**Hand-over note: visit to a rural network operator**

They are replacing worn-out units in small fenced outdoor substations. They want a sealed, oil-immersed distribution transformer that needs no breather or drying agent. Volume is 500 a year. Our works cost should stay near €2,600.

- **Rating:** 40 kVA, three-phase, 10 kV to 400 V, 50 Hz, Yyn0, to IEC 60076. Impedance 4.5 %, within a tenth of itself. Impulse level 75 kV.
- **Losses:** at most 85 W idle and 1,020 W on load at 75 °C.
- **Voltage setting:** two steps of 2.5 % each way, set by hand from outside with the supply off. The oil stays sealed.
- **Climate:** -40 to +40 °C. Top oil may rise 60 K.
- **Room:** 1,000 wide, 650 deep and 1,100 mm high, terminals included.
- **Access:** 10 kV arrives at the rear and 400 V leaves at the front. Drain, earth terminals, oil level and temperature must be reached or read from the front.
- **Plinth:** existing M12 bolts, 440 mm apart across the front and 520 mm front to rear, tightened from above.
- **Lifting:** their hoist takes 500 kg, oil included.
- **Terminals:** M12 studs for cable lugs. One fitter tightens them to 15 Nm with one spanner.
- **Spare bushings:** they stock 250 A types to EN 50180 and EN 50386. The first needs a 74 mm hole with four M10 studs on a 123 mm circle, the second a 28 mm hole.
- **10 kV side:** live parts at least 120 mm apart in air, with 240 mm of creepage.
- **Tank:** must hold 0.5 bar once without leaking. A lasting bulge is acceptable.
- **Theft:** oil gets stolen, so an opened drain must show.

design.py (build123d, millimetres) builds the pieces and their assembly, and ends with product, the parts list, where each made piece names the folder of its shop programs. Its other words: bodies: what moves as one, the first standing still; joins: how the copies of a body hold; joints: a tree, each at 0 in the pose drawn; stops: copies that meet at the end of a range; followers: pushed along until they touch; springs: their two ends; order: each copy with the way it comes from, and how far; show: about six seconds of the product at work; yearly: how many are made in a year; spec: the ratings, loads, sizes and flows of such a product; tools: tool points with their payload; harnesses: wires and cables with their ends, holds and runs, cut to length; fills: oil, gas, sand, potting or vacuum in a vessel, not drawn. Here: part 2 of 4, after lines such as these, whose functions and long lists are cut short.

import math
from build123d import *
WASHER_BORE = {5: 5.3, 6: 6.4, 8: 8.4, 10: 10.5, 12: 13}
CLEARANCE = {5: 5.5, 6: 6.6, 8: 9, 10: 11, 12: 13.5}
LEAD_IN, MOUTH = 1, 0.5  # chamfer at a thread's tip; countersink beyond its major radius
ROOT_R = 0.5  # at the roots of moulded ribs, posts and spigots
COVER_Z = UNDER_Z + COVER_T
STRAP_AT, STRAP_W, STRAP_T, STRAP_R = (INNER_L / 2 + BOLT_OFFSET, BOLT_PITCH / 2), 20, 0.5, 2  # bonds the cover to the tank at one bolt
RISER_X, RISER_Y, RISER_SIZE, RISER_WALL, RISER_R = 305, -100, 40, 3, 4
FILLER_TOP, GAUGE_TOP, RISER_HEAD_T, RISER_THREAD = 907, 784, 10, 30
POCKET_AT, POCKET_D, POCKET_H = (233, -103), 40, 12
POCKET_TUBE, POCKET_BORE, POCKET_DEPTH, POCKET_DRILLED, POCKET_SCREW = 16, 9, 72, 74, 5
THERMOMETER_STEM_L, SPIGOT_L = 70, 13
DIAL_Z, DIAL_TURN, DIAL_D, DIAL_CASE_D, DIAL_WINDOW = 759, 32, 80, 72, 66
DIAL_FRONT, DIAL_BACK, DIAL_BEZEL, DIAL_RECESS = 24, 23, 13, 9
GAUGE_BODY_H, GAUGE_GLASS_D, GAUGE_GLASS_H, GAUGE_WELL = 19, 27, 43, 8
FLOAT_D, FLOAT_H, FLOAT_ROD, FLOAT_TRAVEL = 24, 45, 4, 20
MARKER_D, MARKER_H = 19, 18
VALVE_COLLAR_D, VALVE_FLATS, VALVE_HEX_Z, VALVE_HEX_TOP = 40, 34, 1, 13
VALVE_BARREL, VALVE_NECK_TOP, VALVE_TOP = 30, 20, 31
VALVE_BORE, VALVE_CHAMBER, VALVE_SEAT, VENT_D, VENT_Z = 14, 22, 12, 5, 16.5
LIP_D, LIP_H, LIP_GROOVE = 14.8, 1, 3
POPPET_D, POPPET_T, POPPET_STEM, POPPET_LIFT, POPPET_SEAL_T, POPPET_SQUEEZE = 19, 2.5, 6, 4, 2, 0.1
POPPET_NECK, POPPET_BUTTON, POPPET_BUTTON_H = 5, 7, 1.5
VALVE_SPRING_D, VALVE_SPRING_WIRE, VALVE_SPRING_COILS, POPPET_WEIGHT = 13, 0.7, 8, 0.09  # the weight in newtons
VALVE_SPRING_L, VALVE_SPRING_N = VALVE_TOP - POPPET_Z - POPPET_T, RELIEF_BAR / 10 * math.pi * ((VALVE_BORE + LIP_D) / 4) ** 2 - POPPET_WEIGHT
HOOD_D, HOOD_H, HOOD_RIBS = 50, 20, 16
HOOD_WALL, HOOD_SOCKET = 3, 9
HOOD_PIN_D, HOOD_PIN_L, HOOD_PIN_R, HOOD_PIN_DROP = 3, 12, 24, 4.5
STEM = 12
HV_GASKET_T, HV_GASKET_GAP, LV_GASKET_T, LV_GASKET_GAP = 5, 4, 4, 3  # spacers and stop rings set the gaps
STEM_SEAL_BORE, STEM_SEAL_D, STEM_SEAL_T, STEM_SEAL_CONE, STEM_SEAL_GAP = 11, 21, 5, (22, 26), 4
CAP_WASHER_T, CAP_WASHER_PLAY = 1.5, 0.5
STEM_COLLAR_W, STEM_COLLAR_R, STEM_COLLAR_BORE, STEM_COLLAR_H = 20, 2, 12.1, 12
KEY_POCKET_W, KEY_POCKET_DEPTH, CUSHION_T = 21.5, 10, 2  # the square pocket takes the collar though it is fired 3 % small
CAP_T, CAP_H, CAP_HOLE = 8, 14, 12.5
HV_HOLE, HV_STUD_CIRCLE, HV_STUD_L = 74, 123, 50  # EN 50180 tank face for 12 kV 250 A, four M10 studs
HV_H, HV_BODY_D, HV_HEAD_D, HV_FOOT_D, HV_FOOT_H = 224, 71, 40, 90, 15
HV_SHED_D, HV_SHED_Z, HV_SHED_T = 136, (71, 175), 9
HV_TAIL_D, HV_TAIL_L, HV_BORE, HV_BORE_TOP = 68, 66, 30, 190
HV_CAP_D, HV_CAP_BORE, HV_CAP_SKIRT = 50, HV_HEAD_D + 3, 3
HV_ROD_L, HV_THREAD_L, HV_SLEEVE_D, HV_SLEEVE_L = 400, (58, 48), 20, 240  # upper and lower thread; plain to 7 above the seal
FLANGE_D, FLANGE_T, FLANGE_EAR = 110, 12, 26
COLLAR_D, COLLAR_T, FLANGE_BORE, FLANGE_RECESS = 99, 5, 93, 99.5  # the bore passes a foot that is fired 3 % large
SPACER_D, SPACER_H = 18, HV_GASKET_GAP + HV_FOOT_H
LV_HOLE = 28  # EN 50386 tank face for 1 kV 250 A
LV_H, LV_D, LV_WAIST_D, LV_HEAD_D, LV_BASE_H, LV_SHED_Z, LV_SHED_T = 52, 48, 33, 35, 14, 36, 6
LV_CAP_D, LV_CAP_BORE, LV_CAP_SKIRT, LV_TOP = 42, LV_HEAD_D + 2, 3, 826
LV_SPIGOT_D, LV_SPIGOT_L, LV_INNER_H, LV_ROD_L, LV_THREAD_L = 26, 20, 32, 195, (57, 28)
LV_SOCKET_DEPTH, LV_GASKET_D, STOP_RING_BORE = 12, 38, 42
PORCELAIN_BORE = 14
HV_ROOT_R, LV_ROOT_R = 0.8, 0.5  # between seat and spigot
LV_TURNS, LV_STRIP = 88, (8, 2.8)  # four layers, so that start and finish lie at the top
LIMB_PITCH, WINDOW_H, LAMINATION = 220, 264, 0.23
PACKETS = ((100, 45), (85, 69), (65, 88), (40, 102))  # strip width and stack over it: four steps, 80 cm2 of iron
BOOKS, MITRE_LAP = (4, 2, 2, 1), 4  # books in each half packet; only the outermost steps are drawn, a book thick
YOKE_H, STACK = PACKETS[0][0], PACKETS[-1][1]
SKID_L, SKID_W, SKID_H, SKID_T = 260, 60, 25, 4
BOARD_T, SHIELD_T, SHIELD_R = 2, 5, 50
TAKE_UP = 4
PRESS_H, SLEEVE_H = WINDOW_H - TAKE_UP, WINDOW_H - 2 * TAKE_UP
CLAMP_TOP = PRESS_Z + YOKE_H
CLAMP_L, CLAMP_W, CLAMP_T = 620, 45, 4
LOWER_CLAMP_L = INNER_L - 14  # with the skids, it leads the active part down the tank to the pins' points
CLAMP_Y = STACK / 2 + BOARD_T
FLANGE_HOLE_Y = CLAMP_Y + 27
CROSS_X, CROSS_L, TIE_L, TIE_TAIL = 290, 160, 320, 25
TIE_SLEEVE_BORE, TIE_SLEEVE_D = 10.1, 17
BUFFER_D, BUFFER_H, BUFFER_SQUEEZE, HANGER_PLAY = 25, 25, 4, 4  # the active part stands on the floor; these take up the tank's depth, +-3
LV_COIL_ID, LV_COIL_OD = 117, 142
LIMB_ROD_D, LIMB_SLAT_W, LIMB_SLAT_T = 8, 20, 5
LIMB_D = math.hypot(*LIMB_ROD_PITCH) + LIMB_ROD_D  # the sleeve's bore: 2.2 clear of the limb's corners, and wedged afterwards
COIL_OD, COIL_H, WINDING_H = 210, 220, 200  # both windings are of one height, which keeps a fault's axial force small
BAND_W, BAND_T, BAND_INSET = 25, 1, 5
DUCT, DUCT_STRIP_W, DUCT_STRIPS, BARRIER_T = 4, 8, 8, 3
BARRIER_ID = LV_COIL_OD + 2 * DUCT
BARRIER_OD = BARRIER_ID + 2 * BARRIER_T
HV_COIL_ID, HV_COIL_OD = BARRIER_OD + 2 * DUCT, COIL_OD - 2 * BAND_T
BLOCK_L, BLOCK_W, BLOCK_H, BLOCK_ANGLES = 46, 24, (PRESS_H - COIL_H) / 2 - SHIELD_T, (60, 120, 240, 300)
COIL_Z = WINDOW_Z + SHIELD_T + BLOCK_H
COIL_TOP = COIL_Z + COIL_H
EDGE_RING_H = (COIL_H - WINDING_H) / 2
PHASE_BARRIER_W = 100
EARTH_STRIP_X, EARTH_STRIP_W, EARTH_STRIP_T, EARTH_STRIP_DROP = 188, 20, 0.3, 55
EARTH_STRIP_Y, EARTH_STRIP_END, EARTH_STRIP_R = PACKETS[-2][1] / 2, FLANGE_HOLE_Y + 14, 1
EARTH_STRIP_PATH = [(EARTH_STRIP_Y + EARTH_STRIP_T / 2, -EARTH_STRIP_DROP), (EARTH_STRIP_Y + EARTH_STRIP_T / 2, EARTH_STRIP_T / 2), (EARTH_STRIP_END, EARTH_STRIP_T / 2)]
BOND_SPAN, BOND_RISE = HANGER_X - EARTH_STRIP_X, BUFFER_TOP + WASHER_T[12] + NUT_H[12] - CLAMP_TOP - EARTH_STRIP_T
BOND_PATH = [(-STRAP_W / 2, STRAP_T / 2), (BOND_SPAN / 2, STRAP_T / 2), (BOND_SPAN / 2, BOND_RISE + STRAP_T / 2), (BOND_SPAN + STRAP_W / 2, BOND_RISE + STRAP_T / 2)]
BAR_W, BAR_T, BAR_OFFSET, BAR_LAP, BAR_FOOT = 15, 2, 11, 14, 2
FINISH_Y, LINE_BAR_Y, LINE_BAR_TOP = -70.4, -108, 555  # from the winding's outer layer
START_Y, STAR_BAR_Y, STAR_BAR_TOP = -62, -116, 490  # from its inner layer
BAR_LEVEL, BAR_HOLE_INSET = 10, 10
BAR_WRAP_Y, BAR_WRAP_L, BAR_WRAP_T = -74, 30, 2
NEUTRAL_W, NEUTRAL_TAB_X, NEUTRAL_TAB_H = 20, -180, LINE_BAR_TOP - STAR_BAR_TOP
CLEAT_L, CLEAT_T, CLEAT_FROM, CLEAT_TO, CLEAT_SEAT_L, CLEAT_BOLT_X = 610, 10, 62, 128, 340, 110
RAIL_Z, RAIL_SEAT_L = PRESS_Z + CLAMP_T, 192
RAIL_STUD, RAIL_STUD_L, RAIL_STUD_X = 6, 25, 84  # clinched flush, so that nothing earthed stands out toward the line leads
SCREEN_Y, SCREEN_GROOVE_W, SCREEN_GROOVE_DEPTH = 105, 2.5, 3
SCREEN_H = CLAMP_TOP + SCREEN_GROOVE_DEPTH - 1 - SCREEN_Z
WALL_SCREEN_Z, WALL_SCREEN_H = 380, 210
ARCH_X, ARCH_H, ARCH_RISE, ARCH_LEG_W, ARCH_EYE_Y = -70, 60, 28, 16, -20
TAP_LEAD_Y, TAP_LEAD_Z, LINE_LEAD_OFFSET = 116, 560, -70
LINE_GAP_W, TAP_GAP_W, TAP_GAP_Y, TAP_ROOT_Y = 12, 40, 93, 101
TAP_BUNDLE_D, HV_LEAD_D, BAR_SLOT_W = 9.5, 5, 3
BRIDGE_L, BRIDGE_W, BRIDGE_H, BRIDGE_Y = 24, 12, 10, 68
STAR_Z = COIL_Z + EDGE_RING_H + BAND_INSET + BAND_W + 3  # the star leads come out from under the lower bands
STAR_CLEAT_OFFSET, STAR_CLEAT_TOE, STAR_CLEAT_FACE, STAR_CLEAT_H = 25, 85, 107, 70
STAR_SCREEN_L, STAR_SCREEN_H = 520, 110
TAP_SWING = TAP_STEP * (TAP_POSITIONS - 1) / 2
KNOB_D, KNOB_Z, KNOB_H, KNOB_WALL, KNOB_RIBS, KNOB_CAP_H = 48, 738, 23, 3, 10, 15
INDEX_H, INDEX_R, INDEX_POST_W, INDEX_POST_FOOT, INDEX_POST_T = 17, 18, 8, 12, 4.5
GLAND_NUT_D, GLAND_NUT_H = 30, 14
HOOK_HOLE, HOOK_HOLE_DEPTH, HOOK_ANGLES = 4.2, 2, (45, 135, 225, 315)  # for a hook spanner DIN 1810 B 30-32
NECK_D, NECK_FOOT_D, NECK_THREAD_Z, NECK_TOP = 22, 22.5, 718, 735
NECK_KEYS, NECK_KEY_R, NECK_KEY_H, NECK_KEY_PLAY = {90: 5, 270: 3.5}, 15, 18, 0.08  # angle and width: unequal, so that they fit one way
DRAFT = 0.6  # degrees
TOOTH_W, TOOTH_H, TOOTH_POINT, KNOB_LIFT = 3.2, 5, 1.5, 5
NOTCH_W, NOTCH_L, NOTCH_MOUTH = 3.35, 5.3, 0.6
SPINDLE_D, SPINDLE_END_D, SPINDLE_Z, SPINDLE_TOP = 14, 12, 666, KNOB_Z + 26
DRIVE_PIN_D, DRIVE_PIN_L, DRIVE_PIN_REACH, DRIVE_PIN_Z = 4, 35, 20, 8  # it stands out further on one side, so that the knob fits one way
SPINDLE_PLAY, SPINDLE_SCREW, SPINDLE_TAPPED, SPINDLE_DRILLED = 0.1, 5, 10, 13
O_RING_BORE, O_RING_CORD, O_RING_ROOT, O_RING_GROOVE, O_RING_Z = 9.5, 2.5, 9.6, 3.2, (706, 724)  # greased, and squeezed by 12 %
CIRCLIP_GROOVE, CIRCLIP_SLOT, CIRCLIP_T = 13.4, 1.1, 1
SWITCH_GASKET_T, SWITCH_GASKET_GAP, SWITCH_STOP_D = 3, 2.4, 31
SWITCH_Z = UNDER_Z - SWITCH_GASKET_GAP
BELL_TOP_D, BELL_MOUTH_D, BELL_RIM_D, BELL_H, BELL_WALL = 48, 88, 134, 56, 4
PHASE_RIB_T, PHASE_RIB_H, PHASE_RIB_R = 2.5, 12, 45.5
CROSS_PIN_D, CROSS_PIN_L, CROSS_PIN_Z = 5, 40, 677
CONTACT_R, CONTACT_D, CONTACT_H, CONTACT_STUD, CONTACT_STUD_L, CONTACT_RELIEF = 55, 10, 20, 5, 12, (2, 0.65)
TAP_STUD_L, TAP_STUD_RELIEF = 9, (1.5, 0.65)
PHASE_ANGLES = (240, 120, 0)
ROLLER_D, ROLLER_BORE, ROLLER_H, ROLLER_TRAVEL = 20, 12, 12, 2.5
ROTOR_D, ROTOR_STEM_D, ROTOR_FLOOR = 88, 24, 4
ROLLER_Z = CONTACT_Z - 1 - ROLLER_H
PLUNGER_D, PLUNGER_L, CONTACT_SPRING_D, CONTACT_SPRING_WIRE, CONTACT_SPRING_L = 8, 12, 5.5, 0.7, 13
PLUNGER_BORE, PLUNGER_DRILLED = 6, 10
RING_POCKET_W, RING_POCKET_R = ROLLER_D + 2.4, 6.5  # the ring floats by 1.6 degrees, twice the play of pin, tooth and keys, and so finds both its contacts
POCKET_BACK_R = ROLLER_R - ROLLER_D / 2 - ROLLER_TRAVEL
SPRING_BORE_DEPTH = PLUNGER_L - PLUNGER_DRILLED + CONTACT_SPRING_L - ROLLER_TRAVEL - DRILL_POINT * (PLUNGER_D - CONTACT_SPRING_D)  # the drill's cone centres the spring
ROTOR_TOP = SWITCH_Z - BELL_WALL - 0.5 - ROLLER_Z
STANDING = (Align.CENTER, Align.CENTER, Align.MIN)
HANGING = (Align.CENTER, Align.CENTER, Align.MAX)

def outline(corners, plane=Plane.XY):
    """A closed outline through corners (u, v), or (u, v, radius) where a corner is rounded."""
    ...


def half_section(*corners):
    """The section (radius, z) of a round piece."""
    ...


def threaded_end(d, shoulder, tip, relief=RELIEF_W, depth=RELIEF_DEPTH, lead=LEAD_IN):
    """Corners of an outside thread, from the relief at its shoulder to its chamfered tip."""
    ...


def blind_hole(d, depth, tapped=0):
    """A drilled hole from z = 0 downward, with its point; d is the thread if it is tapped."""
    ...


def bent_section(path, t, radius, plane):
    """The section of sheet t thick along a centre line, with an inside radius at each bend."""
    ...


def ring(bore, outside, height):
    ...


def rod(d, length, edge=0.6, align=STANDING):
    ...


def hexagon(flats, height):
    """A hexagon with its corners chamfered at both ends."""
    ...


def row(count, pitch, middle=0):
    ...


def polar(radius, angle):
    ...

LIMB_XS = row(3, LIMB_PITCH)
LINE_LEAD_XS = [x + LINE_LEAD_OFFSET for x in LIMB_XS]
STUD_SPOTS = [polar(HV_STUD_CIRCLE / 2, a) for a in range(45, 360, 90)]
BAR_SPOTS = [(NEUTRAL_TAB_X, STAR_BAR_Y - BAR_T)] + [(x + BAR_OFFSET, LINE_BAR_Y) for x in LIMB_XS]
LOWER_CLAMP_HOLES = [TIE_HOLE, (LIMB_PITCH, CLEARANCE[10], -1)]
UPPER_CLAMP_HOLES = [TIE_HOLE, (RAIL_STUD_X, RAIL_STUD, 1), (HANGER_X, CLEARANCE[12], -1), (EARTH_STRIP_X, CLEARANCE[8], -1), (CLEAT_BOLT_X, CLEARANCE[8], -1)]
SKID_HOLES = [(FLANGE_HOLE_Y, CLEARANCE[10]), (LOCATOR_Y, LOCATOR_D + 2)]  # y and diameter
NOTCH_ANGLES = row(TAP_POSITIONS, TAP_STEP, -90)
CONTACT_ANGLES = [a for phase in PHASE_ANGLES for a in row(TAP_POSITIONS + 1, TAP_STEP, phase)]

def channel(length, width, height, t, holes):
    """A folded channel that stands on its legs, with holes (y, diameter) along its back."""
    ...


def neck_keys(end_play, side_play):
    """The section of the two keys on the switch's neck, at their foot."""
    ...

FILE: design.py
def make_thermometer_pocket():
    with BuildPart() as pocket:
        revolve(half_section((0, -POCKET_DEPTH), (POCKET_TUBE / 2, -POCKET_DEPTH, 2), (POCKET_TUBE / 2, 0), (POCKET_D / 2, 0), (POCKET_D / 2, POCKET_H, 1), (0, POCKET_H)), Axis.Z)
        with Locations((0, 0, POCKET_H)):
            add(blind_hole(POCKET_BORE, POCKET_DRILLED), mode=Mode.SUBTRACT)
        with Locations(Plane((POCKET_D / 2, 0, POCKET_H / 2), z_dir=(1, 0, 0))):
            Hole(POCKET_SCREW / 2, POCKET_D / 2)
    return pocket.part


def make_thermometer_case():
    """Bimetal thermometer: the dial's axis is z and the stem points to -y."""
    r, case, seat = DIAL_D / 2, DIAL_CASE_D / 2, DIAL_Z - COVER_Z - POCKET_H
    with BuildPart() as body:
        revolve(half_section((0, -DIAL_BACK), (case, -DIAL_BACK, 3), (case, DIAL_FRONT - DIAL_BEZEL), (r, DIAL_FRONT - DIAL_BEZEL), (r, DIAL_FRONT, 4),
                             (DIAL_WINDOW / 2, DIAL_FRONT, 1), (DIAL_WINDOW / 2, DIAL_FRONT - DIAL_RECESS), (0, DIAL_FRONT - DIAL_RECESS)), Axis.Z)
        with Locations(Plane.XZ):
            Cylinder(POCKET_BORE, seat, align=STANDING)
            Cylinder(POCKET_BORE / 2 - 0.5, seat + THERMOMETER_STEM_L, align=STANDING)
    return body.part


def make_thermometer_dial():
    """Scale from -40 to 120 C over 240 degrees, a tick every 5 K."""
    r = DIAL_WINDOW / 2
    with BuildPart() as dial:
        Cylinder(r, 1, align=STANDING)
        with BuildSketch(Plane.XY.offset(1)):
            with PolarLocations(r - 4, 33, -30, 240, endpoint=True):
                Rectangle(3, 0.6)
            with PolarLocations(r - 5.5, 9, -30, 240, endpoint=True):
                Rectangle(6, 1.2)
        extrude(amount=-0.3, mode=Mode.SUBTRACT)
    return dial.part


def make_thermometer_hand():
    length, tail = DIAL_WINDOW / 2 - 5, 10
    with BuildPart() as hand:
        Cylinder(3.5, 3, align=STANDING)
        extrude(outline([(-length, -0.5), (tail, -2.5), (tail, 2.5), (-length, 0.5)], Plane.XY.offset(1.5)), 0.6)
    return hand.part


def make_thermometer_glass():
    with BuildPart() as glass:
        Cylinder(DIAL_WINDOW / 2, 2, align=HANGING)
    return glass.part


def make_gauge_body():
    """Float level gauge: brass foot with M30 x 1.5, a guide for the float's rod and two oil holes."""
    r = RISER_SIZE / 2
    with BuildPart() as body:
        revolve(half_section((0, -SPIGOT_L), *threaded_end(RISER_THREAD, 0, -SPIGOT_L)[::-1], (r, 0), (r, 10), (r - 2, 10), (r - 2, 12),
                             (r, 12), (r, GAUGE_BODY_H, 1.5), (0, GAUGE_BODY_H)), Axis.Z)
        with Locations((0, 0, 2)):
            add(hexagon(RISER_SIZE + 1, 8))
        with Locations((0, 0, GAUGE_BODY_H)):
            CounterBoreHole(FLOAT_ROD / 2 + 0.2, GAUGE_GLASS_D / 2, GAUGE_WELL)
        with PolarLocations(7, 2):
            Hole(1.5)
    return body.part


def make_gauge_glass():
    """The marker's top is read against three rings: full, half and low."""
    r, wall = GAUGE_GLASS_D / 2, 2.5
    with BuildPart() as glass:
        revolve(half_section((r - wall, -GAUGE_WELL), (r, -GAUGE_WELL), (r, GAUGE_GLASS_H, 2), (6, GAUGE_GLASS_H), (6, GAUGE_GLASS_H + 5, 2), (0, GAUGE_GLASS_H + 5),
                             (0, GAUGE_GLASS_H - wall), (r - wall, GAUGE_GLASS_H - wall)), Axis.Z)
        with Locations(*[(0, 0, z) for z in row(3, FLOAT_TRAVEL / 2, MARKER_H - GAUGE_WELL + FLOAT_TRAVEL / 2)]):
            add(ring(GAUGE_GLASS_D - 0.6, 2 * GAUGE_GLASS_D, 0.8), mode=Mode.SUBTRACT)
    return glass.part


def make_gauge_float():
    marker, marker_r = GAUGE_BODY_H - GAUGE_WELL + FLOAT_TRAVEL, MARKER_D / 2
    with BuildPart() as part:
        revolve(half_section((0, -SPIGOT_L - FLOAT_H), (FLOAT_D / 2, -SPIGOT_L - FLOAT_H, 6), (FLOAT_D / 2, -SPIGOT_L - 3, 3), (FLOAT_ROD, -SPIGOT_L), (FLOAT_ROD / 2, -SPIGOT_L),
                             (FLOAT_ROD / 2, marker), (marker_r, marker), (marker_r, marker + MARKER_H), (0, marker + MARKER_H)), Axis.Z)
    return part.part


def make_valve_body():
    """Screws into the filler (M30 x 1.5); its seat is a narrow lip, on which the light spring seals; four vents under the hood."""
    with BuildPart() as body:
        revolve(half_section((0, -SPIGOT_L), *threaded_end(RISER_THREAD, 0, -SPIGOT_L)[::-1], (VALVE_COLLAR_D / 2, 0), (VALVE_COLLAR_D / 2, VALVE_HEX_TOP),
                             *threaded_end(VALVE_BARREL, VALVE_HEX_TOP, VALVE_TOP, VALVE_NECK_TOP - VALVE_HEX_TOP), (0, VALVE_TOP)), Axis.Z)
        with BuildSketch(Plane.XY.offset(VALVE_HEX_Z)):
            Circle(VALVE_COLLAR_D)
            RegularPolygon(VALVE_FLATS / 2, 6, major_radius=False, mode=Mode.SUBTRACT)
        extrude(amount=VALVE_HEX_TOP, mode=Mode.SUBTRACT)
        with Locations((0, 0, VALVE_TOP)):
            CounterBoreHole(VALVE_BORE / 2, VALVE_CHAMBER / 2, VALVE_TOP - VALVE_SEAT)
        with Locations((0, 0, VALVE_SEAT - LIP_H)):
            add(ring(LIP_D, LIP_D + 2 * LIP_GROOVE, LIP_H), mode=Mode.SUBTRACT)
        with Locations(Pos(Z=VENT_Z) * Rot(X=90), Pos(Z=VENT_Z) * Rot(Y=90)):
            Hole(VENT_D / 2)
        with Locations((0, 0, VALVE_TOP)):
            add(hood_pin_hole(), mode=Mode.SUBTRACT)
    return body.part


def make_valve_poppet():
    """The rubber disc is buttoned on under its plate."""
    stem, stem_top = POPPET_STEM / 2, POPPET_T + VALVE_SPRING_L - POPPET_LIFT
    neck, button, tip = POPPET_NECK / 2, POPPET_BUTTON / 2, -POPPET_SEAL_T - POPPET_BUTTON_H
    with BuildPart() as poppet:
        revolve(half_section((0, tip), (neck, tip), (button, tip + button - neck), (button, -POPPET_SEAL_T), (neck, -POPPET_SEAL_T), (neck, 0),
                             (POPPET_D / 2, 0), (POPPET_D / 2, POPPET_T), (stem, POPPET_T), (stem, stem_top - 0.5), (stem - 0.5, stem_top), (0, stem_top)), Axis.Z)
    return poppet.part


def make_valve_disc():
    return ring(POPPET_NECK, POPPET_D, POPPET_SEAL_T)  # 30 Shore A


def coil_spring(outer, wire, length):
    return ring(outer - 2 * wire, outer, length)  # the room that its coils take


def make_valve_spring():
    return coil_spring(VALVE_SPRING_D, VALVE_SPRING_WIRE, VALVE_SPRING_L)


def hood_pin_hole():
    """From the valve's chamber outward to the rear. z = 0 is the barrel's top."""
    with BuildPart() as hole:
        with Locations(Pos(0, VALVE_BORE / 2, -HOOD_PIN_DROP) * Rot(X=-90)):
            Cylinder(HOOD_PIN_D / 2, HOOD_D, align=STANDING)
    return hole.part


def make_valve_hood():
    """Ribbed rain hood: it screws on the barrel, seats the spring and guides the poppet. Its ceiling is z = 0.
    Once it is home, the barrel is drilled through its hole and pinned, so that the valve keeps its setting and unscrews whole."""
    r, skirt, draft, socket, guide = HOOD_D / 2, HOOD_WALL - HOOD_H, 0.4, -HOOD_SOCKET, POPPET_STEM / 2 + 0.15
    barrel = VALVE_BARREL / 2
    with BuildPart() as hood:
        revolve(half_section((0, HOOD_WALL), (r - draft, HOOD_WALL, 2), (r, skirt), (r - 2.8, skirt), (r - 2.8 - draft, 0, 0.7), (barrel + 2.1, 0, 0.7), (barrel + 2, socket), (barrel, socket),
                             (barrel, 0, 0.7), (guide + 1.8, 0, 0.6), (guide + 1.6, socket), (guide + 0.1, socket), (guide, 0, 0.6), (0, 0)), Axis.Z)
        with Locations((0, 0, skirt)), PolarLocations(r - 0.75, HOOD_RIBS, 180 / HOOD_RIBS):
            Cone(1.2, 1, -skirt, align=STANDING)
        fillet(hood.edges(Select.NEW).filter_by_position(Axis.Z, skirt + 1, 1), ROOT_R)
        add(hood_pin_hole(), mode=Mode.SUBTRACT)
    return hood.part


# ================================================================ bushings
def square_block(width, height):
    with BuildPart() as block:
        with BuildSketch():
            RectangleRounded(width, width, STEM_COLLAR_R)
        extrude(amount=height)
    return block.part


def make_hv_porcelain(stock=0):
    """Two sheds, 310 mm of creepage, and a square pocket, punched while it is green, that keys the stem.
    Its seat is z = 0; seat, shoulder and head are fired with stock, and ground."""
    body, shed, foot, top, (low, high) = HV_BODY_D / 2, HV_SHED_D / 2, HV_FOOT_D / 2, HV_H + stock, HV_SHED_Z
    shoulder, pocket = HV_FOOT_H + stock, HV_BORE_TOP - KEY_POCKET_DEPTH
    with BuildPart() as porcelain:
        revolve(half_section((HV_BORE / 2, -HV_TAIL_L, 2), (HV_TAIL_D / 2, -HV_TAIL_L, 6), (HV_TAIL_D / 2, -stock, HV_ROOT_R), (foot - 1 - stock, -stock), (foot, 1),
                             (foot, HV_FOOT_H - 1), (foot - 1 - stock, shoulder), (body, shoulder, HV_ROOT_R),
                             (body, low + 3, 4), (shed, low, 4), (shed, low + HV_SHED_T, 6), (body, low + 22, 9),
                             (body, high + 3, 4), (shed, high, 4), (shed, high + HV_SHED_T, 6), (HV_HEAD_D / 2 + 4, high + 28, 28),
                             (HV_HEAD_D / 2, HV_H - 1), (HV_HEAD_D / 2 - 1 - stock, top), (PORCELAIN_BORE / 2, top), (PORCELAIN_BORE / 2, pocket), (HV_BORE / 2, pocket, 0.5)), Axis.Z)
        with Locations((0, 0, pocket)):
            add(square_block(KEY_POCKET_W, KEY_POCKET_DEPTH), mode=Mode.SUBTRACT)
    return porcelain.part


def cap_underside(skirt_bore, skirt):
    """From the boss, which keeps the stem's thread away from the seal, over the cone that wedges the seal against stem and porcelain, and the land for the soft washer, to the skirt that shades the joint."""
    hole, (narrow, wide) = CAP_HOLE / 2, STEM_SEAL_CONE
    return (STEM - 1, CAP_H), (hole, CAP_H), (hole, STEM_SEAL_GAP), (narrow / 2, STEM_SEAL_GAP), (wide / 2, CAP_WASHER_T), (skirt_bore / 2, CAP_WASHER_T), (skirt_bore / 2, -skirt)


def cap_washer(skirt_bore):
    """Jointing sheet, centred by the cap's skirt: it keeps the brass off the porcelain's head, and stops the seal's squeeze at a fifth."""
    return ring(STEM_SEAL_CONE[1], skirt_bore - CAP_WASHER_PLAY, CAP_WASHER_T)


def make_hv_cap_washer():
    return cap_washer(HV_CAP_BORE)


def make_hv_cap():
    r = HV_CAP_D / 2
    with BuildPart() as cap:
        revolve(half_section(*cap_underside(HV_CAP_BORE, HV_CAP_SKIRT), (r, -HV_CAP_SKIRT), (r, 3, 2), (STEM, CAP_T)), Axis.Z)
    return cap.part


def make_hv_stem():
    return rod(STEM, HV_ROD_L, LEAD_IN, HANGING)


def make_stem_collar():
    """Silver-brazed on its stem; it draws up into the porcelain's square pocket, and holds the stem against a spanner."""
    with BuildPart() as collar:
        add(square_block(STEM_COLLAR_W, STEM_COLLAR_H))
        Hole(STEM_COLLAR_BORE / 2)
    return collar.part


def make_hv_stem_sleeve():
    return ring(STEM + 0.4, HV_SLEEVE_D, HV_SLEEVE_L)


def make_hv_gasket():
    return ring(HV_HOLE + 1, HV_STUD_CIRCLE - SPACER_D - 1, HV_GASKET_T)  # the spacers centre it


def make_flange_spacer():
    return ring(CLEARANCE[12], SPACER_D, SPACER_H)  # its bore passes the stud's weld


def flange_outline():
    with BuildSketch() as flat:
        Circle(FLANGE_D / 2)
        with PolarLocations(0, 2, 45, 180):
            SlotCenterToCenter(HV_STUD_CIRCLE, FLANGE_EAR)
        fillet([v for v in flat.vertices() if abs(Vector(v).length - FLANGE_D / 2) < 0.01 and abs(v.Y) > 1], 6)
    return flat.sketch


def make_hv_flange():
    """Passes over the porcelain's foot and bears on it through two half collars. It lands on four spacers when the gasket is squeezed by a fifth, so that ring and porcelain bear only the gasket's force."""
    with BuildPart() as flange:
        extrude(flange_outline(), FLANGE_T)
        with Locations(*STUD_SPOTS):
            Hole(CLEARANCE[10] / 2)
        Hole(FLANGE_BORE / 2)
        Cylinder(FLANGE_RECESS / 2, COLLAR_T, align=STANDING, mode=Mode.SUBTRACT)
    return flange.part


def make_half_collar():
    with BuildPart() as collar:
        add(ring(HV_BODY_D + 3, COLLAR_D, COLLAR_T))
        split(bisect_by=Plane.YZ.offset(1))
    return collar.part


def make_stem_seal():
    return ring(STEM_SEAL_BORE, STEM_SEAL_D, STEM_SEAL_T)  # stretched over the stem


def make_cushion_washer():
    with BuildPart() as washer:
        add(square_block(STEM_COLLAR_W, CUSHION_T))
        Hole(CAP_HOLE / 2)
    return washer.part


def make_lv_porcelain(stock=0):
    """Outer insulator with its spigot through the cover. Its seat is z = 0; seat and head are fired with stock, and ground."""
    r, spigot, head, top = LV_D / 2, LV_SPIGOT_D / 2, LV_HEAD_D / 2, LV_H + stock
    with BuildPart() as porcelain:
        revolve(half_section((PORCELAIN_BORE / 2, -LV_SPIGOT_L), (spigot, -LV_SPIGOT_L, 1), (spigot, -stock, LV_ROOT_R), (r - 1 - stock, -stock), (r, 1), (r, LV_BASE_H, 3),
                             (r - 2.5, LV_BASE_H + 2, 2), (LV_WAIST_D / 2, LV_SHED_Z, 2), (r, LV_SHED_Z, 2.5), (r, LV_SHED_Z + LV_SHED_T, 4), (head, LV_SHED_Z + LV_SHED_T + 4, 3),
                             (head, LV_H - 1), (head - 1 - stock, top), (PORCELAIN_BORE / 2, top)), Axis.Z)
    return porcelain.part


def make_lv_inner_porcelain():
    """Pressed, with a socket for the spigot above and a square pocket for the stem's collar below."""
    r, socket, floor = LV_D / 2, LV_HOLE / 2, LV_INNER_H - LV_SOCKET_DEPTH
    with BuildPart() as porcelain:
        revolve(half_section((PORCELAIN_BORE / 2, 0), (r, 0, 5), (r, LV_INNER_H, 1.5), (socket, LV_INNER_H, 0.5), (socket, floor, 1), (PORCELAIN_BORE / 2, floor)), Axis.Z)
        add(square_block(KEY_POCKET_W, KEY_POCKET_DEPTH), mode=Mode.SUBTRACT)
    return porcelain.part


def make_lv_cap_washer():
    return cap_washer(LV_CAP_BORE)


def make_lv_cap():
    r = LV_CAP_D / 2
    with BuildPart() as cap:
        revolve(half_section(*cap_underside(LV_CAP_BORE, LV_CAP_SKIRT), (r, -LV_CAP_SKIRT), (r, CAP_T - 2, 3), (STEM, CAP_T)), Axis.Z)
    return cap.part


def make_lv_stem():
    return rod(STEM, LV_ROD_L, LEAD_IN, HANGING)


def make_lv_gasket():
    return ring(LV_HOLE, LV_GASKET_D, LV_GASKET_T)


def make_lv_stop_ring():
    """Takes the stem's pull past the gasket, and shades it."""
    return ring(STOP_RING_BORE, LV_D, LV_GASKET_GAP)


def make_lv_cushion():
    return ring(LV_HOLE, LV_D, CUSHION_T)


# ================================================================ core, clamps and coils
def stepped_bar(strip):
    """Packets of laminations about z = 0; strip(half_width, lap) gives the outline of a sheet. The lap changes sides from book to book, so that limbs and yokes interleave."""
    z, lap = 0, MITRE_LAP
    with BuildPart() as bar:
        for (width, stack), books in zip(PACKETS, BOOKS):
            book_t = (stack / 2 - z) / books
            for _ in range(books):
                extrude(outline(strip(width / 2, lap), Plane.XY.offset(z)), book_t, dir=(0, 0, 1))
                z, lap = z + book_t, -lap
        mirror(about=Plane.XY)
    return bar.part


def make_bottom_yoke():
    """Mitred ends, and a vee for the middle limb; the windows lie toward +y."""
    return stepped_bar(lambda w, lap: [(-LIMB_PITCH - lap - w, -w), (LIMB_PITCH + lap + w, -w), (LIMB_PITCH + lap - w, w), (w - lap, w), (0, lap), (lap - w, w), (w - LIMB_PITCH - lap, w)])


def make_top_yoke():
    """Laced in after the coils are on; its sheets part round the earth strip."""
    with BuildPart() as yoke:
        add(make_bottom_yoke())
        with Locations((EARTH_STRIP_X, -YOKE_H / 2, EARTH_STRIP_Y)):
            Box(EARTH_STRIP_W, EARTH_STRIP_DROP + TAKE_UP, EARTH_STRIP_T, align=(Align.CENTER, Align.MIN, Align.MIN), mode=Mode.SUBTRACT)
    return yoke.part


def make_outer_limb():
    h = (WINDOW_H + YOKE_H) / 2
    return stepped_bar(lambda w, lap: [(w, lap - h - w), (w, h + w - lap), (-w, h - w - lap), (-w, w - h + lap)])


def make_middle_limb():
    h = (WINDOW_H + YOKE_H) / 2
    return stepped_bar(lambda w, lap: [(0, lap - h), (w, w - h + lap), (w, h - w - lap), (0, h - lap), (-w, h - w - lap), (-w, w - h + lap)])


def yoke_clamp(length, flange_holes):
    """Folded channel with its back on y = 0; its +z flange faces the coils."""
    y, z = CLAMP_T / 2, (YOKE_H - CLAMP_T) / 2
    with BuildPart() as clamp:
        extrude(bent_section([(CLAMP_W, -z), (y, -z), (y, z), (CLAMP_W, z)], CLAMP_T, CLAMP_T, Plane.YZ), length / 2, both=True)
        with Locations(Plane.XZ), Locations((-CROSS_X, 0), (CROSS_X, 0)):
            Hole(CLEARANCE[12] / 2)
        for x, d, flange in flange_holes:
            with Locations((-x, FLANGE_HOLE_Y - CLAMP_Y, flange * z), (x, FLANGE_HOLE_Y - CLAMP_Y, flange * z)):
                Cylinder(d / 2, 2 * CLAMP_T, mode=Mode.SUBTRACT)
    return clamp.part


def make_lower_clamp():
    return yoke_clamp(LOWER_CLAMP_L, LOWER_CLAMP_HOLES)


def make_upper_clamp():
    return yoke_clamp(CLAMP_L, UPPER_CLAMP_HOLES)


def board(length, width, t=BOARD_T, holes=()):
    """A flat piece of insulation, with holes (x, y, diameter)."""
    with BuildPart() as part:
        Box(length, width, t, align=STANDING)
        for x, y, d in holes:
            with Locations((x, y)):
                Hole(d / 2)
    return part.part


def make_clamp_liner():
    return board(CLAMP_L, YOKE_H - 4 * CLAMP_T, holes=[(x, 0, CLEARANCE[12]) for x in (-CROSS_X, CROSS_X)])


def make_core_skid():
    return channel(SKID_L, SKID_W, SKID_H, SKID_T, SKID_HOLES)


def make_skid_liner():
    return board(SKID_W - 4 * SKID_T, 2 * (CLAMP_Y + CLAMP_W), holes=[(0, y, CLEARANCE[10]) for y in (-FLANGE_HOLE_Y, FLANGE_HOLE_Y)])


def make_core_earth_strip():
    """The core's one earth: tucked between two packets of the top yoke and bolted to the clamp. z = 0 is the clamp's top."""
    with BuildPart() as strip:
        extrude(bent_section(EARTH_STRIP_PATH, EARTH_STRIP_T, EARTH_STRIP_R, Plane.YZ), EARTH_STRIP_W / 2, both=True)
        with Locations((0, FLANGE_HOLE_Y)):
            Hole(CLEARANCE[8] / 2)
    return strip.part


def make_hanger_buffer():
    """Holds the active part down on the floor, wherever the cover lands on its stops."""
    return ring(WASHER_BORE[12], BUFFER_D, BUFFER_H)


def make_clamp_strap():
    """Earths the clamps past the buffers: from the core's earth bolt to between a hanger's upper nuts."""
    with BuildPart() as strap:
        extrude(bent_section(BOND_PATH, STRAP_T, STRAP_R, Plane.XZ), STRAP_W / 2, both=True)
        Hole(CLEARANCE[8] / 2)
        with Locations((BOND_SPAN, 0)):
            Hole(WASHER_BORE[12] / 2)
    return strap.part


def make_limb_sleeve():
    return ring(LIMB_D, LV_COIL_ID - 0.1, SLEEVE_H)


def make_limb_rod():
    """Rods in the limb's steps and slats on its flats wedge the sleeve, so that a fault can't buckle the LV winding inward."""
    with BuildPart() as part:
        Cylinder(LIMB_ROD_D / 2, SLEEVE_H)
    return part.part


def make_limb_slat():
    return board(LIMB_SLAT_W, SLEEVE_H, LIMB_SLAT_T)


def make_lv_coil():
    """The strip's two ends are bent up out of the first and the last layer; the bars are brazed to them above the turns."""
    with BuildPart() as coil:
        add(ring(LV_COIL_ID, LV_COIL_OD, WINDING_H))
        with Locations((-BAR_OFFSET, START_Y + BAR_T / 2, WINDING_H), (BAR_OFFSET, FINISH_Y + BAR_T / 2, WINDING_H)):
            Box(*LV_STRIP, BAR_FOOT + BAR_LAP, align=(Align.CENTER, Align.MIN, Align.MIN))
    return coil.part


def make_lv_edge_ring():
    """Levels the winding's end for the blocks; the bars leave by its gap."""
    with BuildPart() as part:
        add(ring(LV_COIL_ID, LV_COIL_OD, EDGE_RING_H))
        Box(2 * (BAR_OFFSET + BAR_T) + BAR_W, LV_COIL_OD, EDGE_RING_H, align=(Align.CENTER, Align.MAX, Align.MIN), mode=Mode.SUBTRACT)
    return part.part


def make_duct_strip():
    return board(DUCT_STRIP_W, COIL_H, DUCT)


def make_barrier_tube():
    return ring(BARRIER_ID, BARRIER_OD, COIL_H)


def make_hv_coil():
    """Wire and layer paper together. The taps run up between the papers, and leave at the top."""
    return ring(HV_COIL_ID, HV_COIL_OD, WINDING_H)


def make_coil_band():
    """Glass tape at each end of the winding: it holds the outer layer, and binds down the brazed roots of its leads."""
    return ring(HV_COIL_OD, COIL_OD, BAND_W)


def make_edge_ring():
    return ring(HV_COIL_ID, COIL_OD, EDGE_RING_H)


def make_lead_ring():
    """The HV winding's upper edge ring, with a gap for the line lead from the innermost layer and a notch for the taps from the outer two."""
    with BuildPart() as part:
        with BuildSketch():
            Circle(COIL_OD / 2)
            Circle(HV_COIL_ID / 2, mode=Mode.SUBTRACT)
            with Locations((LINE_LEAD_OFFSET, 0)):
                Rectangle(LINE_GAP_W, COIL_OD, align=(Align.CENTER, Align.MIN), mode=Mode.SUBTRACT)
            with Locations((0, TAP_GAP_Y)):
                RectangleRounded(TAP_GAP_W, TAP_GAP_W, 4, align=(Align.CENTER, Align.MIN), mode=Mode.SUBTRACT)
        extrude(amount=EDGE_RING_H)
    return part.part


def make_yoke_shield():
    """Spreads the clamps' pressure on the coil blocks, and keeps the winding's end and its line lead from facing bare steel."""
    with BuildPart() as shield:
        with BuildSketch():
            RectangleRounded(COIL_OD, COIL_OD, SHIELD_R)
            Circle((LV_COIL_ID + 1) / 2, mode=Mode.SUBTRACT)
        extrude(amount=SHIELD_T)
    return shield.part


def make_tie_sleeve():
    """Paper tube, glued on its rod. It ends short of the upper clamp, so that the rod's force goes into the coils."""
    return ring(TIE_SLEEVE_BORE, TIE_SLEEVE_D, SLEEVE_H)

def make_coil_block():
    return board(BLOCK_L, BLOCK_W, BLOCK_H)


def make_phase_barrier():
    return board(PHASE_BARRIER_W, PRESS_H)


# ================================================================ leads
def lv_bar_path(root_y, y, top):
    """From the end of the LV strip, out under the upper clamp and up in front of it. z = 0 is the coil's top."""
    return [(root_y, BAR_FOOT - EDGE_RING_H), (root_y, BAR_LEVEL), (y, BAR_LEVEL), (y, top - COIL_TOP)]


def lv_bar(root_y, y, top):
    with BuildPart() as bar:
        extrude(bent_section(lv_bar_path(root_y, y, top), BAR_T, BAR_T, Plane.YZ), BAR_W / 2, both=True)
        with Locations(Plane((0, y, top - COIL_TOP - BAR_HOLE_INSET), z_dir=(0, 1, 0))):
            Hole(CLEARANCE[6] / 2)
    return bar.part


def make_line_bar():
    return lv_bar(FINISH_Y, LINE_BAR_Y, LINE_BAR_TOP)


def make_star_bar():
    return lv_bar(START_Y, STAR_BAR_Y, STAR_BAR_TOP)


def make_bar_wrap():
    """Crepe paper on an LV bar where it crosses the HV winding's end."""
    with BuildPart() as wrap:
        with BuildSketch():
            RectangleRounded(BAR_W + 2 * BAR_WRAP_T, BAR_T + 2 * BAR_WRAP_T, BAR_WRAP_T)
            Rectangle(BAR_W, BAR_T, mode=Mode.SUBTRACT)
        extrude(amount=BAR_WRAP_L)
    return wrap.part


def make_neutral_bar():
    """Bolted to the three star bars, so that no flame comes near the finished coils. y = 0 is its top edge."""
    with BuildPart() as bar:
        with BuildSketch():
            with Locations((-BAR_OFFSET, 0)):
                Rectangle(2 * LIMB_PITCH + BAR_W, NEUTRAL_W, align=(Align.CENTER, Align.MAX))
            with Locations((NEUTRAL_TAB_X, 0)):
                Rectangle(BAR_W, NEUTRAL_TAB_H, align=(Align.CENTER, Align.MIN))
            with Locations((NEUTRAL_TAB_X, NEUTRAL_TAB_H - BAR_HOLE_INSET), *[(x - BAR_OFFSET, -BAR_HOLE_INSET) for x in LIMB_XS]):
                Circle(CLEARANCE[6] / 2, mode=Mode.SUBTRACT)
        extrude(amount=BAR_T)
    return bar.part


def cleat_blank(side, seat_l, bolt_x, thread):
    """A lead cleat for the front (-1) or rear (1) clamp; beyond its seat it is cut back round the clamp's nuts."""
    end, seat, edge = CLEAT_L / 2, seat_l / 2, CLAMP_Y + CLAMP_W + 2
    half = [(seat, CLEAT_FROM, 3), (seat, edge, 5), (end, edge, 3), (end, CLEAT_TO, 3)]
    with BuildPart() as cleat:
        extrude(outline([(x, side * y, r) for x, y, r in half] + [(-x, side * y, r) for x, y, r in half[::-1]]), CLEAT_T, dir=(0, 0, 1))
        with Locations((-bolt_x, side * FLANGE_HOLE_Y), (bolt_x, side * FLANGE_HOLE_Y)):
            Hole(CLEARANCE[thread] / 2)
    return cleat.part


def top_cleat(side):
    """With a mortise for the arch's leg."""
    with BuildPart() as cleat:
        add(cleat_blank(side, CLEAT_SEAT_L, CLEAT_BOLT_X, 8))
        with BuildSketch():
            with Locations((ARCH_X, side * FLANGE_HOLE_Y)):
                SlotCenterToCenter(ARCH_LEG_W, CLEAT_T, rotation=90)
        extrude(amount=CLEAT_T, mode=Mode.SUBTRACT)
    return cleat.part


def make_lv_cleat():
    with BuildPart() as cleat:
        add(top_cleat(-1))
        with BuildSketch():
            with Locations(*BAR_SPOTS):
                SlotCenterToCenter(BAR_W, BAR_SLOT_W)
        extrude(amount=CLEAT_T, mode=Mode.SUBTRACT)
    return cleat.part


def hv_lead_guide(blank, groove_z):
    """Holes for the line leads and tap bundles, and a groove for the screen in the face at groove_z."""
    with BuildPart() as guide:
        add(blank)
        with Locations(*[(x, TAP_LEAD_Y) for x in LIMB_XS]):
            Hole(TAP_BUNDLE_D / 2)
        with Locations(*[(x, TAP_LEAD_Y) for x in LINE_LEAD_XS]):
            Hole(HV_LEAD_D / 2)
        with Locations((0, SCREEN_Y, groove_z)):
            Box(CLEAT_L, SCREEN_GROOVE_W, 2 * SCREEN_GROOVE_DEPTH, mode=Mode.SUBTRACT)
    return guide.part


def make_hv_cleat():
    return hv_lead_guide(top_cleat(1), 0)


def make_hv_rail():
    """Braces the HV leads just above the coils."""
    return hv_lead_guide(cleat_blank(1, RAIL_SEAT_L, RAIL_STUD_X, RAIL_STUD), CLEAT_T)


def make_lead_screen():
    """Slid in between rail and cleat once the clamp's nuts are tight, it stands between them and the HV leads."""
    return board(CLEAT_L, SCREEN_H)


def make_wall_screen():
    """Glued to the backs of rail and cleat, it stands between the HV leads and the tank."""
    return board(CLEAT_L, WALL_SCREEN_H)


def make_lead_bridge():
    """Glued across the lead ring's gap, it holds the line lead down, away from the clamp."""
    with BuildPart() as bridge:
        Box(BRIDGE_L, BRIDGE_W, BRIDGE_H, align=STANDING)
        with Locations(Pos(Z=BRIDGE_H / 2) * Rot(X=90)):
            Hole(HV_LEAD_D / 2)
    return bridge.part


def make_star_cleat():
    """Its toe is clamped under the coil like a coil block; its post carries the star link and, behind that, the screen. y = 0 is its sole."""
    with BuildPart() as cleat:
        extrude(outline([(STAR_CLEAT_TOE, 0, 1), (CLEAT_TO, 0, 1), (CLEAT_TO, STAR_CLEAT_H, 3), (STAR_CLEAT_FACE, STAR_CLEAT_H, 3),
                         (STAR_CLEAT_FACE, BLOCK_H, 3.5), (STAR_CLEAT_TOE, BLOCK_H, 1)]), CLEAT_T, dir=(0, 0, 1))
        with Locations((TAP_LEAD_Y, STAR_Z - COIL_Z + BLOCK_H)):
            Hole(HV_LEAD_D / 2)
    return cleat.part


def make_star_screen():
    """Stands between the star link and the tank."""
    return board(STAR_SCREEN_L, STAR_SCREEN_H)


def make_lead_arch():
    """Stands in both cleats, and carries the longest tap bundle clear of the yoke."""
    inner, outer = row(2, ARCH_LEG_W, FLANGE_HOLE_Y)
    half = [(inner, ARCH_RISE, 10), (inner, 0), (outer, 0), (outer, ARCH_H, 30)]
    with BuildPart() as arch:
        extrude(outline(half + [(-x, *rest) for x, *rest in half[::-1]]), CLEAT_T, dir=(0, 0, 1))
        with Locations((ARCH_EYE_Y, TAP_LEAD_Z - CLAMP_TOP)):
            Hole(TAP_BUNDLE_D / 2)
    return arch.part


# ================================================================ tap switch
def housing_moulding():
    """Bell with a keyed neck, threaded at its top, and a ridge that stops the gasket's squeeze. Its rim carries the contacts, with a barrier
    between the phases; four ribs stop both ends of the cross pin at the end taps. z = 0 is its seal face."""
    top, mouth, rim, neck = BELL_TOP_D / 2, BELL_MOUTH_D / 2, BELL_RIM_D / 2, NECK_TOP - SWITCH_Z
    rib_t, rib_r, rib_z = 3, ROTOR_STEM_D / 2 + 1, CROSS_PIN_Z - SWITCH_Z - CROSS_PIN_D
    bore, stop, draft = SPINDLE_D / 2, SWITCH_STOP_D / 2, 0.4
    with BuildPart() as ribs:
        with BuildSketch(Plane.XY.offset(rib_z)):
            with Locations(*[Rot(Z=end + s * TAP_SWING) * Pos(rib_r, s * (CROSS_PIN_D + rib_t + 0.05) / 2) for end in (0, 180) for s in (-1, 1)]):
                Rectangle(top, rib_t, align=(Align.MIN, Align.CENTER))
        extrude(amount=-rib_z - BELL_WALL / 2, taper=-DRAFT)
        Cone(mouth - 2, top - 2, BELL_H - BELL_WALL, align=HANGING, mode=Mode.INTERSECT)
    with BuildPart() as housing:
        revolve(half_section((0, neck), (NECK_D / 2 - 0.5, neck), (NECK_D / 2, neck - 0.5), (NECK_D / 2, NECK_THREAD_Z - SWITCH_Z), (NECK_FOOT_D / 2, 0, ROOT_R),
                             (stop - 2.2, 0, ROOT_R), (stop - 2.1, SWITCH_GASKET_GAP), (stop - 0.1, SWITCH_GASKET_GAP), (stop, 0), (top, 0, 2.5),
                             (mouth, BELL_WALL - BELL_H, 2), (rim - 0.1, BELL_WALL - BELL_H, 1),
                             (rim, -BELL_H), (mouth - 3, -BELL_H, 4), (top - 3, -BELL_WALL, 1), (0, -BELL_WALL)), Axis.Z)
        add(ribs.part)
        fillet(housing.edges(Select.NEW), ROOT_R)
        extrude(neck_keys(0, 0), NECK_KEY_H, taper=DRAFT)
        for z, inner, way in ((BELL_WALL - BELL_H, mouth - 2, 1), (-BELL_H, PHASE_RIB_R, -1)):
            with BuildSketch(Plane.XY.offset(z)):
                with PolarLocations(inner, len(PHASE_ANGLES), 180):
                    RectangleRounded(rim - 2.5 - inner, PHASE_RIB_T, 0.8, align=(Align.MIN, Align.CENTER))
            extrude(amount=way * PHASE_RIB_H, taper=DRAFT)
        revolve(half_section((0, -BELL_WALL), (bore + 2.5, -BELL_WALL), (bore - 0.15, SWITCH_GASKET_GAP), (bore - 0.15 - draft, neck), (0, neck)),
                Axis.Z, mode=Mode.SUBTRACT)  # cored, with a lead-in for the O-rings
        with Locations(*[polar(CONTACT_R, a) for a in CONTACT_ANGLES]):
            Hole(CONTACT_STUD / 2 + 0.1)
        with Locations((0, 0, -BELL_H / 2)), PolarLocations(top + 1.5, 2, 90):
            Cone(2.2, 2.7, BELL_H / 2, align=STANDING, mode=Mode.SUBTRACT)  # lets the air out as the tank fills
    return housing.part


def make_switch_housing():
    with BuildPart() as housing:
        add(housing_moulding())
        Hole(SPINDLE_D / 2)  # reamed for the O-rings
    return housing.part


def make_switch_gasket():
    return ring(SWITCH_STOP_D, BELL_TOP_D - 4, SWITCH_GASKET_T)


def make_fixed_contact():
    """Round contact between two M5 studs: the upper holds it in the rim, the lower takes the tap lead's lug."""
    r, end = CONTACT_D / 2, -CONTACT_H - TAP_STUD_L
    with BuildPart() as contact:
        revolve(half_section((0, end), *threaded_end(CONTACT_STUD, -CONTACT_H, end, *TAP_STUD_RELIEF, lead=0.6)[::-1], (r, -CONTACT_H, 0.5), (r, 0),
                             *threaded_end(CONTACT_STUD, 0, CONTACT_STUD_L, *CONTACT_RELIEF, lead=0.6), (0, CONTACT_STUD_L)), Axis.Z)
    return contact.part


def rotor_blank():
    """Insulating stem and drive plate. z = 0 is the pockets' floor."""
    bore, floor = SPINDLE_D / 2, SPINDLE_Z - ROLLER_Z
    with BuildPart() as rotor:
        revolve(half_section((0, -ROTOR_FLOOR), (ROTOR_D / 2, -ROTOR_FLOOR, 1), (ROTOR_D / 2, ROLLER_H, 1), (ROTOR_STEM_D / 2, ROLLER_H, 3), (ROTOR_STEM_D / 2, ROTOR_TOP),
                             (bore + MOUTH, ROTOR_TOP), (bore, ROTOR_TOP - MOUTH), (bore, floor), (0, floor)), Axis.Z)
    return rotor.part


def make_switch_rotor():
    """A pocket and a spring bore for each phase."""
    with BuildPart() as rotor:
        add(rotor_blank())
        with BuildSketch():
            with PolarLocations(POCKET_BACK_R + ROLLER_D, len(PHASE_ANGLES)):
                RectangleRounded(2 * ROLLER_D, RING_POCKET_W, RING_POCKET_R)
        extrude(amount=ROLLER_H, mode=Mode.SUBTRACT)
        with Locations(*[Rot(Z=a) * Pos(POCKET_BACK_R, 0, ROLLER_H / 2) * Rot(Y=90) for a in PHASE_ANGLES]):
            add(blind_hole(PLUNGER_D, SPRING_BORE_DEPTH), mode=Mode.SUBTRACT)
        with Locations(Pos(Z=CROSS_PIN_Z - ROLLER_Z) * Rot(Y=90)):
            Hole(CROSS_PIN_D / 2)
    return rotor.part


def make_ring_contact():
    with BuildPart() as contact:
        add(rod(ROLLER_D, ROLLER_H, 0.5))
        Hole(ROLLER_BORE / 2)
    return contact.part


def make_contact_plunger():
    """A cup round its spring, which bears on z = 0 and so ends far from the other phases."""
    r, bore, nose, edge = PLUNGER_D / 2 - 0.05, PLUNGER_BORE / 2, PLUNGER_L - PLUNGER_DRILLED, 0.3
    with BuildPart() as plunger:
        revolve(half_section((0, 0), (bore, 0), (bore, -PLUNGER_DRILLED), (r - edge, -PLUNGER_DRILLED), (r, edge - PLUNGER_DRILLED), (r, nose - edge), (r - edge, nose), (0, nose)), Axis.Z)
    return plunger.part


def make_contact_spring():
    return coil_spring(CONTACT_SPRING_D, CONTACT_SPRING_WIRE, CONTACT_SPRING_L)


def make_switch_spindle():
    r, end, shoulder, top = (SPINDLE_D - SPINDLE_PLAY) / 2, SPINDLE_END_D / 2, KNOB_Z - SPINDLE_Z, SPINDLE_TOP - SPINDLE_Z
    with BuildPart() as spindle:
        revolve(half_section((0, 0), (r - 0.5, 0), (r, 0.5), (r, shoulder - 0.8), (r - 0.4, shoulder), (end, shoulder), (end, top - 0.5), (end - 0.5, top), (0, top)), Axis.Z)
        with Locations(Pos(Z=shoulder + DRIVE_PIN_Z) * Rot(Y=90)):
            Hole(DRIVE_PIN_D / 2)
        with Locations(*[(0, 0, z - SPINDLE_Z - O_RING_GROOVE / 2) for z in O_RING_Z]):
            add(ring(O_RING_ROOT, NECK_D, O_RING_GROOVE), mode=Mode.SUBTRACT)
        with Locations((0, 0, NECK_TOP - SPINDLE_Z + CIRCLIP_T - CIRCLIP_SLOT)):
            add(ring(CIRCLIP_GROOVE, NECK_D, CIRCLIP_SLOT), mode=Mode.SUBTRACT)
        with Locations(Pos(Z=CROSS_PIN_Z - SPINDLE_Z) * Rot(Y=90)):
            Hole(CROSS_PIN_D / 2)
        with Locations((0, 0, top)):
            add(blind_hole(SPINDLE_SCREW, SPINDLE_DRILLED, SPINDLE_TAPPED), mode=Mode.SUBTRACT)
    return spindle.part


def make_index_ring():
    """Keyed on the neck; the pointed tooth on its post stands in one of the knob's five notches, and holds a hand's 4 Nm."""
    r, hub, post_top = KNOB_D / 2, NECK_KEY_R - 1, KNOB_Z - COVER_Z - ROOT_R
    half = [(INDEX_POST_FOOT / 2, 0), (INDEX_POST_W / 2, post_top, 1), (TOOTH_W / 2, post_top, ROOT_R),
            (TOOTH_W / 2 - 0.04, post_top + TOOTH_H - TOOTH_POINT), (0.3, post_top + TOOTH_H)]
    with BuildPart() as post:
        with BuildSketch(Plane.XY.offset(post_top + TOOTH_H)):
            Rectangle(INDEX_POST_FOOT, INDEX_POST_T)
        extrude(amount=-post_top - TOOTH_H, taper=-DRAFT)
        extrude(outline(half + [(-x, *rest) for x, *rest in half[::-1]], Plane.XZ), INDEX_POST_T, both=True, mode=Mode.INTERSECT)
    with BuildPart() as index:
        revolve(half_section((0, 0), (r, 0), (r - 0.2, 8.5, 5), (GLAND_NUT_D / 2 + 2, INDEX_H), (0, INDEX_H)), Axis.Z)
        with Locations((0, -INDEX_R)):
            add(post.part)
        fillet(index.edges(Select.NEW).filter_by_position(Axis.Z, 1, INDEX_H), ROOT_R)
        revolve(half_section((hub, 0), (hub + 0.3, INDEX_H - 2, 1), (r - 2.7, 7, 2), (r - 2.5, 0)), Axis.Z, mode=Mode.SUBTRACT)
        with Locations((0, -INDEX_R)):
            Cone(1.2, 0.8, INDEX_H, align=STANDING, mode=Mode.SUBTRACT)  # cores out the post's root
        Cone(NECK_FOOT_D / 2 + 0.15, NECK_FOOT_D / 2 - 0.03, INDEX_H, align=STANDING, mode=Mode.SUBTRACT)
        extrude(Plane.XY.offset(SWITCH_Z - COVER_Z) * neck_keys(0.25, NECK_KEY_PLAY), NECK_KEY_H + 0.5, taper=DRAFT, mode=Mode.SUBTRACT)
    return index.part


def make_gland_nut():
    """Round, so that it turns past the index post."""
    with BuildPart() as nut:
        add(ring(NECK_D, GLAND_NUT_D, GLAND_NUT_H))  # M22 x 1.5
        chamfer(nut.edges().filter_by(GeomType.CIRCLE), MOUTH)
        with Locations(*[Rot(Z=a) * Pos(GLAND_NUT_D / 2, 0, GLAND_NUT_H / 2) * Rot(Y=90) for a in HOOK_ANGLES]):
            add(blind_hole(HOOK_HOLE, HOOK_HOLE_DEPTH), mode=Mode.SUBTRACT)
    return nut.part


def knob_notches():
    """The rooms for the index tooth: through the knob's floor, and a little way up its wall."""
    with BuildPart() as notch:
        with BuildSketch():
            RectangleRounded(NOTCH_L, NOTCH_W, ROOT_R)
        extrude(amount=TOOTH_H + ROOT_R, taper=DRAFT)
        extrude(outline([(-NOTCH_W / 2 - NOTCH_MOUTH, 0), (NOTCH_W / 2 + NOTCH_MOUTH, 0), (0, NOTCH_W / 2 + NOTCH_MOUTH)], Plane.YZ), NOTCH_L / 2 - 0.1, both=True)
    return [Rot(Z=a) * Pos(INDEX_R, 0) * notch.part for a in NOTCH_ANGLES]
